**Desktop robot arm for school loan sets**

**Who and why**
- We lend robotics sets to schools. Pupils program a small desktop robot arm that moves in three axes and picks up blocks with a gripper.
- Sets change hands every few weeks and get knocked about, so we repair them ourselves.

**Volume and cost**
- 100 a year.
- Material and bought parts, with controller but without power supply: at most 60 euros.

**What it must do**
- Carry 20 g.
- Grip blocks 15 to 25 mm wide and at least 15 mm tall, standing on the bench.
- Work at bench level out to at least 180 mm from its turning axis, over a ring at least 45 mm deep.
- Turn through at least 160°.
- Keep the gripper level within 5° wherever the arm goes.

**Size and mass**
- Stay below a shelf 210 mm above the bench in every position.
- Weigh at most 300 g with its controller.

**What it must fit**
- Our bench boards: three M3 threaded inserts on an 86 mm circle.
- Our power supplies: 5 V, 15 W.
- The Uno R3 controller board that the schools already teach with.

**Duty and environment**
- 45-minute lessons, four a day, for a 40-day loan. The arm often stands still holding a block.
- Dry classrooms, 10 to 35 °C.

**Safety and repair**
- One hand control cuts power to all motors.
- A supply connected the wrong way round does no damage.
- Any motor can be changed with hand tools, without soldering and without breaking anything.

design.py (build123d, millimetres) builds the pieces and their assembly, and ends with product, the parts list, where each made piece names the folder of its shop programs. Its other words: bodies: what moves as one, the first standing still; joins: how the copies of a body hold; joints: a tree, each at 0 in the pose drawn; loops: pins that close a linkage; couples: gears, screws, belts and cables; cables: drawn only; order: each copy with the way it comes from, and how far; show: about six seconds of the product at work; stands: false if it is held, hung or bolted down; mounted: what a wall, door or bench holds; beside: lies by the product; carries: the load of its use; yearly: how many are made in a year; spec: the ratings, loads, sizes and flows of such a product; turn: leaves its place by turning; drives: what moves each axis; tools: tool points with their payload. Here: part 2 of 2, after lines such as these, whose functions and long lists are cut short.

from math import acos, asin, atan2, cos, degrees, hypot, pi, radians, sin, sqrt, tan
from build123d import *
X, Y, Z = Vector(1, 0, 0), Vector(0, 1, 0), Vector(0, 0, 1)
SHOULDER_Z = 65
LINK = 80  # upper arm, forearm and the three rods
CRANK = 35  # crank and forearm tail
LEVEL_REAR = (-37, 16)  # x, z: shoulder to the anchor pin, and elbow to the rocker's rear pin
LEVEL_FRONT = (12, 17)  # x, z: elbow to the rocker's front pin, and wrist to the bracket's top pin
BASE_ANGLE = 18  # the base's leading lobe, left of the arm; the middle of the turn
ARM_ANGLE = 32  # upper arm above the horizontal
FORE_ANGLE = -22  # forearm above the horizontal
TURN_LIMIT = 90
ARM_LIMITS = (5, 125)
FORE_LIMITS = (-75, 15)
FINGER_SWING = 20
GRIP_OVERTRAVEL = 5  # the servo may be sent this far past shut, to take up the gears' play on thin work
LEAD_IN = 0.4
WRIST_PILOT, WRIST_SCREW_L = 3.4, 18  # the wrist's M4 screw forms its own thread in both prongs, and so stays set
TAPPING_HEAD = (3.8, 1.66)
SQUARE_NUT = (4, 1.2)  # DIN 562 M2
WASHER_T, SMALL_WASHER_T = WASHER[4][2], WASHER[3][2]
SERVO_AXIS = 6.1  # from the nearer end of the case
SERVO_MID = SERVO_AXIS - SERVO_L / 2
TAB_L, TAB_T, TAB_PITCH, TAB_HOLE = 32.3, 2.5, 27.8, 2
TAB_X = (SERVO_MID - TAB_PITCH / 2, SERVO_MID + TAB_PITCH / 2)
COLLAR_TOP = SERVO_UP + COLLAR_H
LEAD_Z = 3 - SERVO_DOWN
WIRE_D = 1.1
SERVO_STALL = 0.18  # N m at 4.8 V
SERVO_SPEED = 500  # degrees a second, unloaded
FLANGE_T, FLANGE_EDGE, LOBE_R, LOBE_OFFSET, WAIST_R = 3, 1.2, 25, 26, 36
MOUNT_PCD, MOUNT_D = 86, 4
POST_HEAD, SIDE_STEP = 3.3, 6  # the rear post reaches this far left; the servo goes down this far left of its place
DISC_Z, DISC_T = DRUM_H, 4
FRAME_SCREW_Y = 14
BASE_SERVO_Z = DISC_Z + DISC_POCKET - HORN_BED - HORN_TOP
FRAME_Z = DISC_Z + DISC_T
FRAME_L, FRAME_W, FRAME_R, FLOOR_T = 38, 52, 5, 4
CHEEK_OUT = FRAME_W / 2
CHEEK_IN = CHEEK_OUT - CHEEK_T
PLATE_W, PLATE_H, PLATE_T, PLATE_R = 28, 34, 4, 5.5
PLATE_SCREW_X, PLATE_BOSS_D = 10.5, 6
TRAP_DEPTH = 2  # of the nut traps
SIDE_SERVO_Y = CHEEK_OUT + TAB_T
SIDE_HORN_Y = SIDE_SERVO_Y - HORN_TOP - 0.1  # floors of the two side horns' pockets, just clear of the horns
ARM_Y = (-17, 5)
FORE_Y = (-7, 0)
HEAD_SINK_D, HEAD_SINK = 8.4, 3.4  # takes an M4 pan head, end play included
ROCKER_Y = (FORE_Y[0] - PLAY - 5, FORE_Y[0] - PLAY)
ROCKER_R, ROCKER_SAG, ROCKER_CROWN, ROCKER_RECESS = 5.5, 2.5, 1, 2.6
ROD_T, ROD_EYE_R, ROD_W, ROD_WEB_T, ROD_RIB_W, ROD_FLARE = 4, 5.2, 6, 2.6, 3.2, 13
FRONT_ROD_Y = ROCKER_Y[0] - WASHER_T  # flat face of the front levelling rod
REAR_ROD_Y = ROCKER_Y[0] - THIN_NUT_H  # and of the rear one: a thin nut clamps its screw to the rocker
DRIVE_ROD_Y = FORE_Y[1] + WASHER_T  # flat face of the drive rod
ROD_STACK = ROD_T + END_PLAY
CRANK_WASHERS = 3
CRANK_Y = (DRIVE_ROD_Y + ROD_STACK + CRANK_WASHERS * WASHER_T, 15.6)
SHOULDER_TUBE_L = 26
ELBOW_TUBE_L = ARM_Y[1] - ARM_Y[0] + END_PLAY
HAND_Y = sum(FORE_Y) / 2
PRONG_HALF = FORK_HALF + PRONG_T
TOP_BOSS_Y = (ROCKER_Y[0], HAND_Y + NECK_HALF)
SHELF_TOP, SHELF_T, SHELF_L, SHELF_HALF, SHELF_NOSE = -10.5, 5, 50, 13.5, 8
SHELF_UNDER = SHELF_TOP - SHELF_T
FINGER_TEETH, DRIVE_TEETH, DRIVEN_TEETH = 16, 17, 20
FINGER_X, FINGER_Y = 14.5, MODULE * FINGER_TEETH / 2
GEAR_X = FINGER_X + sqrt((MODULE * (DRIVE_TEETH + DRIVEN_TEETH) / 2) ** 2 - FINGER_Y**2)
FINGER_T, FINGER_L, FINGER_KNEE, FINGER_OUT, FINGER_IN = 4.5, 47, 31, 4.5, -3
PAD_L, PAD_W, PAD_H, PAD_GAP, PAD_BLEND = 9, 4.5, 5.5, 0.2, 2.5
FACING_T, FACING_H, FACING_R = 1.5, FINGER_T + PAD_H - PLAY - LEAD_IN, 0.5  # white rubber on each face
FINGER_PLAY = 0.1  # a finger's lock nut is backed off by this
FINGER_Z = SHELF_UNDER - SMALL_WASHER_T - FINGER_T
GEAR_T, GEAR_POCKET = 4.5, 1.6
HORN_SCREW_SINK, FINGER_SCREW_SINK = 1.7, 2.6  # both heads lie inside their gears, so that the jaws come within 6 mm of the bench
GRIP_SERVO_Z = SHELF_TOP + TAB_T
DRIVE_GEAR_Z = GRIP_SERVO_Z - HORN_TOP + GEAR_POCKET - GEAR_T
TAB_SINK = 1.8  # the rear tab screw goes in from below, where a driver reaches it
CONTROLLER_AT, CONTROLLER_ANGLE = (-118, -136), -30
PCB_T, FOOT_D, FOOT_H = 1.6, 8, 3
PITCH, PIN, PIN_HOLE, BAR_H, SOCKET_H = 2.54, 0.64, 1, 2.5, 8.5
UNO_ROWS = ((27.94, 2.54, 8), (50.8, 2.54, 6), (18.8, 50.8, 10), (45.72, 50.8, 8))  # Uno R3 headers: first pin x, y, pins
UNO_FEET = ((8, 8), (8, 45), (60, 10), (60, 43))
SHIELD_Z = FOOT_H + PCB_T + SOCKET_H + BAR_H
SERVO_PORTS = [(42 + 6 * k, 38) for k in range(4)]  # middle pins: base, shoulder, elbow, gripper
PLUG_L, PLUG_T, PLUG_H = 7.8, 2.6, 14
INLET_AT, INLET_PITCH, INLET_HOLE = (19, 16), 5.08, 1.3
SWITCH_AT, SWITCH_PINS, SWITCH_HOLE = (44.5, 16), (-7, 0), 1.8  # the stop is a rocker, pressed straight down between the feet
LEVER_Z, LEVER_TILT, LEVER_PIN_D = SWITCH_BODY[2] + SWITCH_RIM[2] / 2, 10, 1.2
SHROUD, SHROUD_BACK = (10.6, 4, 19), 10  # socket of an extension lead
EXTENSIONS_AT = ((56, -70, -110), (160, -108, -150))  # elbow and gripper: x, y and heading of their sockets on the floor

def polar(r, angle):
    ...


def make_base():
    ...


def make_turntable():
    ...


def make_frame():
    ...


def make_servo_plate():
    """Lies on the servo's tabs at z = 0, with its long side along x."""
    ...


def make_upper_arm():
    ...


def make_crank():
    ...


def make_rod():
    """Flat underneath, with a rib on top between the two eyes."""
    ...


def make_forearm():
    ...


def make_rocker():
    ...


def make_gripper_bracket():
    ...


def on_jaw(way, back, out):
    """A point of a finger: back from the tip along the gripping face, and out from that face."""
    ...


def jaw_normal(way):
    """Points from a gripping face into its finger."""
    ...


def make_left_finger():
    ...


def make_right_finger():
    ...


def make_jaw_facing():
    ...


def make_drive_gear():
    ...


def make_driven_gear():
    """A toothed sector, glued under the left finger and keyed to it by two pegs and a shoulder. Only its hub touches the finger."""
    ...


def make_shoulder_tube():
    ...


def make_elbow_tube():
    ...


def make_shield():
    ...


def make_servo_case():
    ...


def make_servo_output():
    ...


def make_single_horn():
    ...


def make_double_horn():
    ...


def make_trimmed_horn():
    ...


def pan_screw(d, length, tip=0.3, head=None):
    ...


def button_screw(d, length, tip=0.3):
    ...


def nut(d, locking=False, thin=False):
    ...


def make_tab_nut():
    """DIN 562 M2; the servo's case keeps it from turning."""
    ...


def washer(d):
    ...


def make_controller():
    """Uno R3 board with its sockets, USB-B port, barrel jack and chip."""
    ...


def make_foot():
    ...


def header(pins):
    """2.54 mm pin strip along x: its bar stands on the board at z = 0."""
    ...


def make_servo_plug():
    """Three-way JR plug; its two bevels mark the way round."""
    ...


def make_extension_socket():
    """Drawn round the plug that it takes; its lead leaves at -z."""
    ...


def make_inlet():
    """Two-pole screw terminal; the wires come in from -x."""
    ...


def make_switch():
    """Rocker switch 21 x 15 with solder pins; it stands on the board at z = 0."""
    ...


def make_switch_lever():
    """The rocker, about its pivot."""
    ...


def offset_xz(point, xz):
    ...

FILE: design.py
SHOULDER = Vector(0, 0, SHOULDER_Z)
ELBOW = offset_xz(SHOULDER, polar(LINK, ARM_ANGLE))
WRIST = offset_xz(ELBOW, polar(LINK, FORE_ANGLE))
CRANK_PIN, TAIL_PIN = (offset_xz(p, polar(-CRANK, FORE_ANGLE)) for p in (SHOULDER, ELBOW))
ANCHOR_PIN, REAR_PIN = (offset_xz(p, LEVEL_REAR) for p in (SHOULDER, ELBOW))
FRONT_PIN, TOP_PIN = (offset_xz(p, LEVEL_FRONT) for p in (ELBOW, WRIST))


def link(pin, angle):
    return Location(pin, (0, -angle, 0))


def across(pin, y, way, angle=0):
    """On a pin's axis at y, with z pointing left (1) or right (-1) and x at an angle above the horizontal."""
    return Plane(pin + Y * y, offset_xz(Vector(), polar(1, angle)), Y * way).location


def upright(point, way=1, angle=0):
    return Plane(point, polar(1, angle), Z * way).location


def on_hand(x, y, z):
    return WRIST + Vector(x, HAND_Y + y, z)


BASE_SERVO = upright((0, 0, BASE_SERVO_Z), 1, BASE_ANGLE + 180)
SHOULDER_SERVO = across(SHOULDER, -SIDE_SERVO_Y, 1, 90)
ELBOW_SERVO = across(SHOULDER, SIDE_SERVO_Y, -1, 90)
GRIP_SERVO = upright(on_hand(GEAR_X, 0, GRIP_SERVO_Z), -1)
BASE_OUTPUT = upright((0, 0, BASE_SERVO_Z))
SHOULDER_OUTPUT = across(SHOULDER, -SIDE_SERVO_Y, 1, ARM_ANGLE)
ELBOW_OUTPUT = across(SHOULDER, SIDE_SERVO_Y, -1, FORE_ANGLE + 180)
PLATE_SCREWS = [(SHOULDER + Vector(x, 0, SERVO_MID), way) for way in (-1, 1) for x in (-PLATE_SCREW_X, PLATE_SCREW_X)]
CONTROLLER = Location(CONTROLLER_AT, CONTROLLER_ANGLE)
SHIELD_TOP = CONTROLLER * Pos(0, 0, SHIELD_Z + PCB_T)
UNO_HEADERS = [CONTROLLER * upright((x + (pins - 1) * PITCH / 2, y, SHIELD_Z), -1) for x, y, pins in UNO_ROWS]
PORTS = [SHIELD_TOP * Location(port, 90) for port in SERVO_PORTS]
EXTENSIONS = [Plane((x, y, SHROUD[1] / 2), polar(1, heading - 90), polar(-1, heading)).location for x, y, heading in EXTENSIONS_AT]
PLUGS = [*[port * Pos(0, 0, BAR_H) for port in PORTS], *EXTENSIONS]
LEVER = SHIELD_TOP * Pos(*SWITCH_AT, LEVER_Z)
FINGER_PINS = {way: on_hand(FINGER_X, way * FINGER_Y, FINGER_Z) for way in (1, -1)}
FACINGS = [Plane(pin + on_jaw(way, PAD_L / 2, 0) + Z * (LEAD_IN + FACING_H / 2), Z.cross(jaw_normal(way)), jaw_normal(way)).location for way, pin in FINGER_PINS.items()]
ROD_EYES = ((REAR_PIN, REAR_ROD_Y), (FRONT_PIN, FRONT_ROD_Y), (TOP_PIN, FRONT_ROD_Y))  # levelling rods' eyes that have washer and lock nut on the right

if __name__ == "__main__":
    rod, plate, case, output, single_horn = make_rod(), make_servo_plate(), make_servo_case(), make_servo_output(), make_single_horn()
    pivot_screw, long_screw, pivot_nut, pivot_washer = pan_screw(4, 20), pan_screw(4, 25), nut(4, True), washer(4)
    plain_nut, lock_nut, small_washer = nut(3), nut(3, True), washer(3)
    plate_screw, frame_screw, finger_screw = pan_screw(3, 14), pan_screw(3, 10), pan_screw(3, 20)
    tapping_screw, facing = pan_screw(2, 8, 1.6, TAPPING_HEAD), make_jaw_facing()
    foot, header_8, servo_header, plug, socket = make_foot(), header(8), header(3), make_servo_plug(), make_extension_socket()
    assembly = Compound(children=[
        Rot(0, 0, BASE_ANGLE) * make_base(),  # Base-1
        Pos(0, 0, DISC_Z) * make_turntable(),  # Turntable-1
        Pos(0, 0, FRAME_Z) * make_frame(),  # Frame-1
        *[servo * Pos(SERVO_MID, 0, 0) * plate for servo in (SHOULDER_SERVO, ELBOW_SERVO)],  # Servo plate
        link(SHOULDER, ARM_ANGLE) * make_upper_arm(),  # Upper arm-1
        link(SHOULDER, FORE_ANGLE + 180) * make_crank(),  # Crank-1
        across(CRANK_PIN, DRIVE_ROD_Y, 1, ARM_ANGLE) * rod,  # Rod-1
        across(ANCHOR_PIN, REAR_ROD_Y, -1, ARM_ANGLE) * rod,  # Rod-2
        across(FRONT_PIN, FRONT_ROD_Y, -1, FORE_ANGLE) * rod,  # Rod-3
        link(ELBOW, FORE_ANGLE) * make_forearm(),  # Forearm-1
        Pos(ELBOW) * make_rocker(),  # Rocker-1
        Pos(WRIST) * make_gripper_bracket(),  # Gripper bracket-1
        Pos(FINGER_PINS[1]) * make_left_finger(),  # Left finger-1
        Pos(FINGER_PINS[-1]) * make_right_finger(),  # Right finger-1
        *[place * facing for place in FACINGS],  # Jaw facing
        Pos(on_hand(GEAR_X, 0, DRIVE_GEAR_Z)) * make_drive_gear(),  # Drive gear-1
        Pos(on_hand(FINGER_X, FINGER_Y, FINGER_Z - GEAR_T)) * make_driven_gear(),  # Driven gear-1
        across(SHOULDER, -SHOULDER_TUBE_L / 2, 1) * make_shoulder_tube(),  # Shoulder tube-1
        across(ELBOW, ARM_Y[1], -1) * make_elbow_tube(),  # Elbow tube-1
        # servos 1 to 4: base, shoulder, elbow, gripper
        *[place * case for place in (BASE_SERVO, SHOULDER_SERVO, ELBOW_SERVO, GRIP_SERVO)],  # Servo case
        *[place * output for place in (BASE_OUTPUT, SHOULDER_OUTPUT, ELBOW_OUTPUT, GRIP_SERVO)],  # Servo output
        BASE_OUTPUT * make_double_horn(),  # Double horn-1
        *[place * single_horn for place in (SHOULDER_OUTPUT, ELBOW_OUTPUT)],  # Single horn
        GRIP_SERVO * make_trimmed_horn(),  # Trimmed horn-1
        upright((0, 0, FRAME_Z)) * tapping_screw,  # Horn screw-1
        upright(on_hand(GEAR_X, 0, DRIVE_GEAR_Z + HORN_SCREW_SINK), -1) * tapping_screw,  # Horn screw-2
        *[BASE_SERVO * Pos(x, 0, TAB_T) * tapping_screw for x in TAB_X],  # Tab screw
        upright(on_hand(GEAR_X + TAB_X[1], 0, GRIP_SERVO_Z)) * tapping_screw,  # Tab screw-3
        upright(on_hand(GEAR_X + TAB_X[0], 0, SHELF_UNDER + TAB_SINK), -1) * pan_screw(2, 8),  # Tab bolt-1
        upright(on_hand(GEAR_X + TAB_X[0], 0, GRIP_SERVO_Z)) * make_tab_nut(),  # Tab nut-1
        *[upright((0, y, DISC_Z), -1) * frame_screw for y in (-FRAME_SCREW_Y, FRAME_SCREW_Y)],  # Frame screw
        *[upright((0, y, FRAME_Z + FLOOR_T - TRAP_DEPTH)) * plain_nut for y in (-FRAME_SCREW_Y, FRAME_SCREW_Y)],  # Nut
        *[across(pin, way * (SIDE_SERVO_Y + PLATE_T), way) * plate_screw for pin, way in PLATE_SCREWS],  # Plate screw
        *[across(pin, way * (CHEEK_IN + TRAP_DEPTH), -way, 90) * plain_nut for pin, way in PLATE_SCREWS],  # Nut
        across(ELBOW, ARM_Y[1], 1) * pan_screw(3, 30),  # Elbow screw-1
        across(ELBOW, ARM_Y[1] - ELBOW_TUBE_L, -1) * small_washer,  # Small washer-1
        across(ELBOW, ARM_Y[1] - ELBOW_TUBE_L - SMALL_WASHER_T, -1) * lock_nut,  # Lock nut-1
        upright(on_hand(FINGER_X, FINGER_Y, FINGER_Z - GEAR_T + FINGER_SCREW_SINK - FINGER_PLAY), -1) * finger_screw,  # Finger screw-1
        upright(on_hand(FINGER_X, -FINGER_Y, FINGER_Z - FINGER_PLAY), -1) * finger_screw,  # Finger screw-2
        *[upright(on_hand(FINGER_X, y, SHELF_UNDER), -1) * small_washer for y in (FINGER_Y, -FINGER_Y)],  # Small washer
        *[upright(on_hand(FINGER_X, y, SHELF_TOP)) * lock_nut for y in (FINGER_Y, -FINGER_Y)],  # Lock nut
        across(ANCHOR_PIN, -CHEEK_OUT, -1) * pan_screw(4, 18),  # Anchor screw-1
        across(FRONT_PIN, ROCKER_Y[1], 1) * pivot_screw,  # Pivot screw-1
        across(TAIL_PIN, FORE_Y[0] + HEAD_SINK, -1) * pivot_screw,  # Pivot screw-2
        across(WRIST, HAND_Y + PRONG_HALF, 1) * pan_screw(4, WRIST_SCREW_L),  # Wrist screw-1
        across(REAR_PIN, ROCKER_Y[1] - ROCKER_RECESS, 1) * button_screw(4, 16),  # Short pivot screw-1
        across(REAR_PIN, ROCKER_Y[0], -1) * nut(4, thin=True),  # Thin nut-1
        across(CRANK_PIN, DRIVE_ROD_Y, -1) * long_screw,  # Long pivot screw-1
        across(TOP_PIN, TOP_BOSS_Y[1], 1) * long_screw,  # Long pivot screw-2
        # washers 1 and 2 left of the front rod's eyes, 3 to 5 right of the levelling rods' eyes
        *[across(pin, FRONT_ROD_Y, 1) * pivot_washer for pin in (FRONT_PIN, TOP_PIN)],  # Washer
        *[across(pin, y - ROD_STACK, -1) * pivot_washer for pin, y in ROD_EYES],  # Washer
        # washers 6 and 7 at the tail, 8 to 10 at the crank
        *[across(TAIL_PIN, y, 1) * pivot_washer for y in (FORE_Y[1], DRIVE_ROD_Y + ROD_STACK)],  # Washer
        *[across(CRANK_PIN, CRANK_Y[0] - k * WASHER_T, 1) * pivot_washer for k in range(CRANK_WASHERS, 0, -1)],  # Washer
        across(ANCHOR_PIN, REAR_ROD_Y, 1) * pivot_nut,  # Pivot nut-1
        *[across(pin, y - ROD_STACK - WASHER_T, -1) * pivot_nut for pin, y in ROD_EYES],  # Pivot nut
        across(TAIL_PIN, DRIVE_ROD_Y + ROD_STACK + WASHER_T, 1) * pivot_nut,  # Pivot nut-5
        across(CRANK_PIN, CRANK_Y[1], 1) * pivot_nut,  # Pivot nut-6
        CONTROLLER * Pos(0, 0, FOOT_H) * make_controller(),  # Controller-1
        *[CONTROLLER * Pos(x, y, FOOT_H) * foot for x, y in UNO_FEET],  # Foot
        CONTROLLER * Pos(0, 0, SHIELD_Z) * make_shield(),  # Shield-1
        *[UNO_HEADERS[k] * header_8 for k in (0, 3)],  # Eight pin header
        UNO_HEADERS[1] * header(6),  # Six pin header-1
        UNO_HEADERS[2] * header(10),  # Ten pin header-1
        *[port * servo_header for port in PORTS],  # Servo header
        *[place * plug for place in PLUGS],  # Servo plug
        *[place * socket for place in EXTENSIONS],  # Extension socket
        SHIELD_TOP * Pos(INLET_AT) * make_inlet(),  # Supply terminal-1
        SHIELD_TOP * Pos(SWITCH_AT) * make_switch(),  # Stop switch-1
        LEVER * Rot(0, LEVER_TILT, 0) * make_switch_lever(),  # Stop lever-1
    ])


# ---------------------------------------------------------------- product
def copies(name, *numbers):
    return [f"{name}-{n}" for n in numbers]


def hinge(name, on, moves, at, axis, **more):
    return {"name": name, "type": "hinge", "on": on, "moves": moves, "at": list(at), "axis": list(axis), **more}


def put(names, way, travel):
    return {"put": [names] if isinstance(names, str) else names, "from": list(way), "travel": travel}


def thread(names, *moves):
    """Put in by several straight moves, listed from its place outward."""
    return {"put": [names] if isinstance(names, str) else names, "path": [list(move) for move in moves]}


def lead(outlet, body, end, *route):
    """A flat lead as its three wires: out along the outlet's z, by route (body, x, y, z), into the back of the plug at end."""
    start, plug = Plane(outlet), Plane(end)
    back = plug.origin + plug.z_dir * PLUG_H
    way = [(body, start.origin), *[(on, Vector(xyz)) for on, *xyz in route], ("base", back + plug.z_dir * 8), ("base", back - plug.z_dir)]
    points = [p for _, p in way]
    headings = [start.z_dir, *[((b - a).normalized() + (c - b).normalized()).normalized() for a, b, c in zip(points, points[1:], points[2:])], -plug.z_dir]
    beside, sides = start.x_dir, []
    for heading in headings:
        beside = (beside - heading * beside.dot(heading)).normalized()
        sides.append(beside * WIRE_D)
    sides[-1] = plug.x_dir * PITCH
    return [{"d": WIRE_D, "finish": colour, "through": [[on, list(p + v * k), list(heading)] for (on, p), v, heading in zip(way, sides, headings)]}
            for k, colour in zip((-1, 0, 1), WIRE_COLOURS)]


def printed(name):
    return {"folder": name.lower().replace(" ", "_"), "material": "PLA", "finish": "white plastic"}


def down_to_bench(arm, clear):
    """Shoulder and elbow that bring the gears under the hand within clear of the bench, with the upper arm at this angle."""
    fore = degrees(asin((clear - DRIVE_GEAR_Z - SHOULDER_Z) / LINK - sin(radians(arm))))
    return {"shoulder": arm - ARM_ANGLE, "elbow": round(fore - FORE_ANGLE, 1)}


def drive(joint, servo):
    return {"joint": joint, "by": [f"Servo case-{servo}", f"Servo output-{servo}"], "rated": SERVO_STALL / 2, "peak": SERVO_STALL, "speed": SERVO_SPEED, "brake": False}


SERVO = "hobby servo SG90 micro 9 g, plastic gears, 4.8 to 6 V, 0.7 A, 0.18 N m"
SWITCH = "rocker switch for boards, 21 x 15, on-off, 1-pole, solder pins, 10 A 28 V"
PRINTED = ("Base", "Turntable", "Frame", "Servo plate", "Upper arm", "Crank", "Rod", "Forearm", "Rocker", "Gripper bracket",
           "Left finger", "Right finger", "Drive gear", "Driven gear")
HORN = {"material": "nylon", "finish": "white plastic", "grams": 0.3}
STRIP = {"material": "brass pins in nylon", "finish": "black plastic"}
SHIELD_STRIPS = ["Eight pin header-1", "Eight pin header-2", "Six pin header-1", "Ten pin header-1"]
SHIELD_PARTS = [*copies("Servo header", 1, 2, 3, 4), "Supply terminal-1", "Stop switch-1"]
WIRE_COLOURS = ("#4a2415 plastic", "#c8281a plastic", "#ee7a1c plastic")  # ground, +5 V, signal
LEAD_OUT = polar(1, BASE_ANGLE + 180)
SERVO_OUTLET = Plane((SERVO_AXIS - 1, 0, LEAD_Z), Y, X).location
SOCKET_OUTLET = Plane((0, 0, 1 - SHROUD_BACK), X, -Z).location
REAR_ROD_MID, FRONT_ROD_MID = REAR_ROD_Y - ROD_T / 2, FRONT_ROD_Y - ROD_T / 2
FINGER_MID = FINGER_Z + FINGER_T / 2
GRIP_TRAVEL = FINGER_SWING * DRIVEN_TEETH / DRIVE_TEETH

product = {
    "name": "3D-printed servo desk arm",
    "yearly": 100,
    "pieces": {
        **{name: printed(name) for name in PRINTED},
        "Jaw facing": {"folder": "jaw_facing", "material": "rubber NBR", "finish": "white rubber"},
        "Shoulder tube": {"folder": "shoulder_tube", "material": "brass C360", "finish": "brass"},
        "Elbow tube": {"folder": "elbow_tube", "material": "brass C360", "finish": "brass"},
        "Shield": {"folder": "shield", "material": "FR4", "finish": "#1c4fa0 plastic"},
        "Servo case": {"bought": SERVO, "material": "polycarbonate", "finish": "#1a2a80 plastic", "grams": 8.6},
        "Servo output": {"bought": SERVO, "material": "nylon", "finish": "white plastic", "grams": 0.4},
        "Single horn": {"bought": "servo horn, one arm, 21 teeth", **HORN},
        "Double horn": {"bought": "servo horn, two arms, 21 teeth", **HORN},
        # The trimmed horn is bought as a double horn and snipped by hand; it is listed as it is fitted
        "Trimmed horn": {"bought": "servo horn, two arms cut short, 21 teeth", **HORN},
        "Horn screw": {"bought": "TAPPING 2x8"},
        "Tab screw": {"bought": "TAPPING 2x8"},
        "Tab bolt": {"bought": "ISO7045 M2x8"},
        "Tab nut": {"bought": "square nut DIN 562 M2", "material": "steel", "finish": "zinc steel", "grams": 0.1,
                    "threads": [{"male": False, "d": 2, "pitch": 0.4, "from": [0, 0, 0], "to": [0, 0, SQUARE_NUT[1]]}]},
        "Frame screw": {"bought": "ISO7045 M3x10"},
        "Plate screw": {"bought": "ISO7045 M3x14"},
        "Finger screw": {"bought": "ISO7045 M3x20"},
        "Elbow screw": {"bought": "ISO7045 M3x30"},
        "Nut": {"bought": "ISO4032 M3"},
        "Lock nut": {"bought": "ISO10511 M3"},
        "Small washer": {"bought": "ISO7089 M3"},
        "Short pivot screw": {"bought": "ISO7380 M4x16"},
        "Thin nut": {"bought": "ISO4035 M4"},
        "Anchor screw": {"bought": "ISO7045 M4x18"},
        "Pivot screw": {"bought": "ISO7045 M4x20"},
        "Long pivot screw": {"bought": "ISO7045 M4x25"},
        "Wrist screw": {"bought": f"thread-forming pan head screw DIN 7500 C M4 x {WRIST_SCREW_L}", "material": "steel", "finish": "zinc steel", "grams": 2.5,
                        "threads": [{"male": True, "d": 4, "pitch": -0.7, "from": [0, 0, 0], "to": [0, 0, -WRIST_SCREW_L]}]},
        "Pivot nut": {"bought": "ISO10511 M4"},
        "Washer": {"bought": "ISO7089 M4"},
        "Controller": {"bought": "Uno R3 microcontroller board, ATmega328P, 5 V 50 mA", "material": "FR4", "finish": "#1d5f45 plastic", "grams": 25},
        "Foot": {"bought": "FOOT 8x3"},
        "Six pin header": {"bought": "male pin strip, 6 ways at 2.54 mm, 3 A", "grams": 0.4, **STRIP},
        "Eight pin header": {"bought": "male pin strip, 8 ways at 2.54 mm, 3 A", "grams": 0.5, **STRIP},
        "Ten pin header": {"bought": "male pin strip, 10 ways at 2.54 mm, 3 A", "grams": 0.6, **STRIP},
        "Servo header": {"bought": "male pin strip, 3 ways at 2.54 mm, 3 A", "grams": 0.2, **STRIP},
        "Servo plug": {"bought": "JR plug, 3 ways, 2.54 mm pitch, 3 A", "grams": 0.4, **STRIP},
        "Supply terminal": {"bought": "screw terminal for boards, 2 ways at 5.08 mm, 10 A", "material": "brass in nylon", "finish": "blue plastic", "grams": 2},
        "Stop switch": {"bought": SWITCH, "material": "nylon", "finish": "black plastic", "grams": 2.8},
        "Stop lever": {"bought": SWITCH, "material": "nylon", "finish": "red plastic", "grams": 0.9},
        "Extension socket": {"bought": "JR socket of a servo extension lead, 3 ways, 2.54 mm pitch, 3 A", "grams": 0.7, **STRIP},
    },
    # The two tubes float in their holes, and so do the finger screws and all rod screws but the rocker's rear one; each is listed with one link
    "bodies": {
        "base": ["Base-1"],
        "turntable": ["Turntable-1", "Frame-1", "Servo output-1", "Double horn-1", "Horn screw-1", "Shoulder tube-1", "Anchor screw-1", "Pivot nut-1",
                      *copies("Servo plate", 1, 2), *copies("Servo case", 2, 3), *copies("Frame screw", 1, 2), *copies("Plate screw", 1, 2, 3, 4),
                      *copies("Nut", 1, 2, 3, 4, 5, 6)],
        "upper arm": ["Upper arm-1", "Servo output-2", "Single horn-1", "Elbow tube-1", "Elbow screw-1", "Small washer-1", "Lock nut-1"],
        "crank": ["Crank-1", "Servo output-3", "Single horn-2", "Long pivot screw-1", "Pivot nut-6", *copies("Washer", 8, 9, 10)],
        "drive rod": ["Rod-1"],
        "forearm": ["Forearm-1", "Pivot screw-2", "Pivot nut-5", *copies("Washer", 6, 7)],
        "rear rod": ["Rod-2"],
        "rocker": ["Rocker-1", "Short pivot screw-1", "Thin nut-1", "Pivot screw-1", *copies("Pivot nut", 2, 3), *copies("Washer", 1, 3, 4)],
        "front rod": ["Rod-3"],
        "hand": ["Gripper bracket-1", "Servo case-4", "Tab screw-3", "Tab bolt-1", "Tab nut-1", "Wrist screw-1", "Long pivot screw-2", "Pivot nut-4",
                 *copies("Washer", 2, 5), *copies("Finger screw", 1, 2), *copies("Small washer", 2, 3), *copies("Lock nut", 2, 3)],
        "drive gear": ["Drive gear-1", "Servo output-4", "Trimmed horn-1", "Horn screw-2"],
        "left finger": ["Left finger-1", "Driven gear-1", "Jaw facing-1"],
        "right finger": ["Right finger-1", "Jaw facing-2"],
        "stop lever": ["Stop lever-1"],
    },
    # Shoulder and elbow limit each other: the controller keeps the upper arm 30 to 150 degrees above the forearm, and the gripper off the bench.
    "joints": [
        hinge("turn", "base", "turntable", (0, 0, BASE_SERVO_Z + COLLAR_TOP), Z, range=[BASE_ANGLE - TURN_LIMIT, BASE_ANGLE + TURN_LIMIT]),
        hinge("shoulder", "turntable", "upper arm", SHOULDER + Y * HAND_Y, -Y, range=[a - ARM_ANGLE for a in ARM_LIMITS], after={"elbow": -2.5}),
        hinge("elbow", "turntable", "crank", SHOULDER + Y * SIDE_HORN_Y, -Y, range=[a - FORE_ANGLE for a in FORE_LIMITS], after={"shoulder": 30}),
        hinge("forearm pin", "upper arm", "forearm", ELBOW + Y * HAND_Y, -Y),
        hinge("crank pin", "crank", "drive rod", CRANK_PIN + Y * (DRIVE_ROD_Y + ROD_T / 2), -Y),
        hinge("anchor pin", "turntable", "rear rod", ANCHOR_PIN + Y * REAR_ROD_MID, -Y),
        hinge("rocker pin", "upper arm", "rocker", ELBOW + Y * (sum(ROCKER_Y) / 2), -Y),
        hinge("front pin", "rocker", "front rod", FRONT_PIN + Y * FRONT_ROD_MID, -Y),
        hinge("wrist", "forearm", "hand", WRIST + Y * HAND_Y, -Y),
        hinge("grip", "hand", "drive gear", on_hand(GEAR_X, 0, GRIP_SERVO_Z - COLLAR_TOP), -Z, range=[-GRIP_OVERTRAVEL, GRIP_TRAVEL]),
        hinge("left finger", "hand", "left finger", on_hand(FINGER_X, FINGER_Y, FINGER_MID), Z),
        hinge("right finger", "hand", "right finger", on_hand(FINGER_X, -FINGER_Y, FINGER_MID), Z),
        hinge("stop", "base", "stop lever", LEVER.position, -Plane(LEVER).y_dir, range=[0, 2 * LEVER_TILT], holds_by=["Stop lever-1", "Stop switch-1"]),
    ],
    "loops": [
        {"between": ["drive rod", "forearm"], "at": list(TAIL_PIN + Y * (DRIVE_ROD_Y + ROD_T / 2)), "axis": list(Y)},
        {"between": ["rear rod", "rocker"], "at": list(REAR_PIN + Y * REAR_ROD_MID), "axis": list(Y)},
        {"between": ["front rod", "hand"], "at": list(TOP_PIN + Y * FRONT_ROD_MID), "axis": list(Y)},
    ],
    "couples": [
        {"follows": "left finger", "drive": "grip", "ratio": DRIVE_TEETH / DRIVEN_TEETH, "between": ["Driven gear-1", "Drive gear-1"]},
        {"follows": "right finger", "drive": "left finger", "ratio": -1, "between": ["Right finger-1", "Left finger-1"]},
    ],
    "drives": [drive("turn", 1), drive("shoulder", 2), drive("elbow", 3), drive("grip", 4)],
    "tools": [{"on": "Gripper bracket-1", "at": list(on_hand(FINGER_X + FINGER_L - PAD_L / 2, 0, SHELF_UNDER)), "payload_kg": 0.02}],
    # The horns are pushed onto splines; the two side horns are shut in by their pockets and take no screw.
    # Three horns are bedded in epoxy; the crank's, which the forearm's weight keeps to one side, stays free, so that the shoulder tube comes out.
    "joins": [
        ["Double horn-1", "Servo output-1", "press"], ["Single horn-1", "Servo output-2", "press"],
        ["Single horn-2", "Servo output-3", "press"], ["Trimmed horn-1", "Servo output-4", "press"],
        ["Double horn-1", "Turntable-1", "glue"], ["Single horn-1", "Upper arm-1", "glue"], ["Trimmed horn-1", "Drive gear-1", "glue"],
        ["Driven gear-1", "Left finger-1", "glue"], ["Jaw facing-1", "Left finger-1", "glue"], ["Jaw facing-2", "Right finger-1", "glue"],
        *[[name, "Frame-1", "press"] for name in copies("Nut", 1, 2, 3, 4, 5, 6)],
        *[[name, "Controller-1", "glue"] for name in copies("Foot", 1, 2, 3, 4)],
        *[[name, "Shield-1", "solder"] for name in SHIELD_STRIPS + SHIELD_PARTS],
        *[[name, "Controller-1", "press"] for name in SHIELD_STRIPS],
        *[[f"Servo plug-{n}", f"Servo header-{n}", "press"] for n in (1, 2, 3, 4)],
        ["Servo plug-5", "Extension socket-1", "press"], ["Servo plug-6", "Extension socket-2", "press"],
    ],
    # Servo rail: 5 V, 3 A from the terminal J5, through the 3 A fuse F1, the transistor Q1, which blocks a reversed supply, and the stop switch SW1,
    # with 470 uF across it. Each port has a resettable fuse (F2 to F5) that carries 0.75 A and opens at 1.5 A, on a shorted lead.
    # Logic rail: 4.7 V, 50 mA from behind Q1 through D1, or 5 V from the controller's USB port. The grounds are joined on the shield.
    # The user's 5 V, 3 A supply and its two wires to J5 are left out
    # Each servo holds its own driver and potentiometer, and stalls at 0.7 A. One three-wire lead reaches each:
    # base J1 (pin D9), shoulder J2 (D6), elbow J3 (D5), gripper J4 (D3). There are no brakes, fans or outside sensors: the stop lets the arm sag.
    # Pin D10 senses the servo rail: when it drops, the controller ends its program and its pulses, and sends none until it is started again.
    # Pin A5 reads the gripper's current across the shunt R8: the controller stops closing at 0.25 A, so the servo holds without stalling.
    # The servos' leads are about 250 long, with extensions of 200 for the elbow and 300 for the gripper. They hang loose, and they and the
    # extensions' sockets drag over the bench as the arm moves; here their lower parts stay put
    "cables": [
        *lead(BASE_SERVO * SERVO_OUTLET, "base", PLUGS[0], *[("base", r * LEAD_OUT[0], r * LEAD_OUT[1], FLANGE_T + 1) for r in (20, 37)],
              ("base", -60, -24, 3), ("base", -84, -46, 3), ("base", -92, -76, 10), ("base", -82, -100, 34), ("base", -70, -116, 49)),
        *lead(SHOULDER_SERVO * SERVO_OUTLET, "turntable", PLUGS[1], ("turntable", -1, -46, 81), ("turntable", -1, -54, 76), ("turntable", 3, -60, 50),
              ("turntable", 11, -66, 25), ("base", 16, -80, 6), ("base", -8, -90, 5), ("base", -36, -98, 28), ("base", -52, -116, 50)),
        *lead(ELBOW_SERVO * SERVO_OUTLET, "turntable", PLUGS[4], ("turntable", 1, 46, 78), ("turntable", 8, 53, 64), ("turntable", 21, 56, 34),
              ("base", 48, 48, 5), ("base", 66, 10, 2), ("base", 68, -28, 2)),
        *lead(EXTENSIONS[0] * SOCKET_OUTLET, "base", PLUGS[2], ("base", 48, -92, 2), ("base", 34, -114, 2), ("base", 8, -116, 6), ("base", -20, -112, 30),
              ("base", -42, -123, 50)),
        *lead(GRIP_SERVO * SERVO_OUTLET, "hand", PLUGS[5], ("hand", *on_hand(50, -2, 3)), ("hand", *on_hand(52, -14, -6)), ("hand", *on_hand(45, -26, -14)),
              ("hand", *on_hand(24, -31, -22)), ("base", 139, -33, 48), ("base", 120, -26, 50), ("base", 119, -34, 36), ("base", 142, -48, 24), ("base", 178, -66, 8),
              ("base", 190, -84, 2)),
        *lead(EXTENSIONS[1] * SOCKET_OUTLET, "base", PLUGS[3], ("base", 136, -122, 2), ("base", 96, -140, 2), ("base", 50, -146, 2), ("base", 10, -142, 8),
              ("base", -16, -137, 32), ("base", -36, -134, 50)),
    ],
    "order": [
        {"put": ["Base-1"]},
        thread(["Servo case-1", "Servo output-1"], Vector(polar(SIDE_STEP, BASE_ANGLE + 90)), Z * 35),
        put(copies("Tab screw", 1, 2), Z, 25),
        put("Double horn-1", Z, 10),
        put("Turntable-1", Z, 10),
        # The epoxy sets before the horn screw is driven, so that the screw can't draw the disc tight on the rim
        put("Horn screw-1", Z, 15),
        {"group": "frame", "steps": [{"put": ["Frame-1"]}, put(copies("Nut", 1, 2), Z, 55), thread(copies("Nut", 3, 4), Y * 4, Z * 40), thread(copies("Nut", 5, 6), Y * -4, Z * 40)]},
        put("@frame", Z, 10),
        put(copies("Frame screw", 1, 2), -Z, 45),
        # The linkage is built lying on its side, and the rocker and the forearm are pinned together before the crank comes
        {"group": "linkage", "steps": [
            {"put": ["Upper arm-1"]},
            put("Single horn-1", -Y, 8),
            {"group": "rocker", "steps": [{"put": ["Rocker-1"]}, put("Short pivot screw-1", Y, 22), put("Thin nut-1", -Y, 15), put("Rod-2", -Y, 15),
                                          put("Washer-3", -Y, 15), put("Pivot nut-2", -Y, 10)]},
            {"group": "forearm", "steps": [{"put": ["Forearm-1"]}, put("Pivot screw-2", -Y, 25), put("Washer-6", Y, 20), put("Rod-1", Y, 20), put("Washer-7", Y, 15),
                                           put("Pivot nut-5", Y, 12), put("Long pivot screw-1", -Y, 30)]},
            put("@rocker", Z, 60),
            put("@forearm", Z, 90),
            put("Elbow tube-1", Y, 30),
            put("Elbow screw-1", Y, 35),
            put("Small washer-1", -Y, 12),
            put("Lock nut-1", -Y, 12),
            *[put(name, Y, 25) for name in (*copies("Washer", 8, 9, 10), "Crank-1")],
            put("Pivot nut-6", Y, 12)]},
        put("@linkage", Z, 60),
        put("Shoulder tube-1", Y, 45),
        put("Anchor screw-1", -Y, 25),
        thread("Pivot nut-1", Y * 6.6, X * -20),
        put(["Servo case-2", "Servo output-2"], -Y, 20),
        put("Servo plate-1", -Y, 25),
        put(copies("Plate screw", 1, 2), -Y, 20),
        thread("Single horn-2", Y * (CRANK_Y[1] - SIDE_HORN_Y + 0.1), Z * 50),
        put(["Servo case-3", "Servo output-3"], Y, 20),
        put("Servo plate-2", Y, 25),
        put(copies("Plate screw", 3, 4), Y, 20),
        {"group": "gripper", "steps": [
            {"put": ["Gripper bracket-1"]},
            thread(["Servo case-4", "Servo output-4"], Z * 12, X * 45),
            put("Tab bolt-1", -Z, 15),
            thread("Tab nut-1", Z * 4, Y * 25),
            put("Tab screw-3", Z, 25),
            put("Trimmed horn-1", -Z, 8),
            put(copies("Small washer", 2, 3), -Z, 12),
            {"group": "right finger", "steps": [{"put": ["Right finger-1"]}, put("Jaw facing-2", -jaw_normal(-1), 10)]},
            {"group": "left finger", "steps": [{"put": ["Left finger-1"]}, put("Jaw facing-1", -jaw_normal(1), 10), put("Driven gear-1", -Z, 15)]},
            put("@right finger", -Z, 22),
            put("@left finger", -Z, 22),
            put(copies("Finger screw", 1, 2), -Z, 25),
            thread("Lock nut-2", Z * 8, Y * 15),
            thread("Lock nut-3", Z * 11, Y * -15),
            put("Drive gear-1", -Z, 12),
            put("Horn screw-2", -Z, 15)]},
        put("@gripper", X, 25),
        put("Wrist screw-1", Y, 25),
        put(["Pivot screw-1", "Long pivot screw-2"], Y, 35),
        put(copies("Washer", 1, 2), -Y, 20),
        put("Rod-3", -Y, 20),
        put(copies("Washer", 4, 5), -Y, 15),
        put(copies("Pivot nut", 3, 4), -Y, 15),
        {"group": "controller", "steps": [
            {"put": ["Controller-1"]},
            put(copies("Foot", 1, 2, 3, 4), -Z, 8),
            {"group": "shield", "steps": [{"put": ["Shield-1"]}, put(SHIELD_STRIPS, -Z, 10), put([*SHIELD_PARTS, "Stop lever-1"], Z, 10)]},
            put("@shield", Z, 15),
            put(copies("Servo plug", 1, 2, 3, 4), Z, 20)]},
        put("@controller", Z, 50),
        put(copies("Extension socket", 1, 2), Z, 50),
        *[put(f"Servo plug-{n}", Plane(place).z_dir, 12) for n, place in zip((5, 6), EXTENSIONS)],
    ],
    "show": [
        {"move": {"grip": GRIP_TRAVEL, "shoulder": 10, "elbow": -20}, "seconds": 0.7},
        {"move": down_to_bench(24, 1.5), "seconds": 0.8},
        {"move": {"grip": GRIP_TRAVEL / 2}, "seconds": 0.4},
        {"move": {"shoulder": 68, "elbow": 28}, "seconds": 1.3},
        {"move": {"turn": 70}, "seconds": 0.9},
        {"move": down_to_bench(12, 1.5), "seconds": 1.3},
        {"move": {"grip": GRIP_TRAVEL}, "seconds": 0.4},
        {"move": {"shoulder": 30, "elbow": 0}, "seconds": 0.7},
        {"move": {"turn": 0, "shoulder": 0, "elbow": 0, "grip": 0}, "seconds": 1},
    ],
    "carries": [{"on": ["Left finger-1", "Right finger-1"], "newtons": 0.2}],
    "spec": {"grams": 225, "volts": 5, "watts": 15, "mates": [["Base-1", f"PCD {MOUNT_PCD}"]]},
    "beside": ["Controller-1", *copies("Extension socket", 1, 2)],
    # Stretched out it would tip: the user screws the flange to a bench by its three holes.
    "stands": False,
    "mounted": ["Base-1"],
}
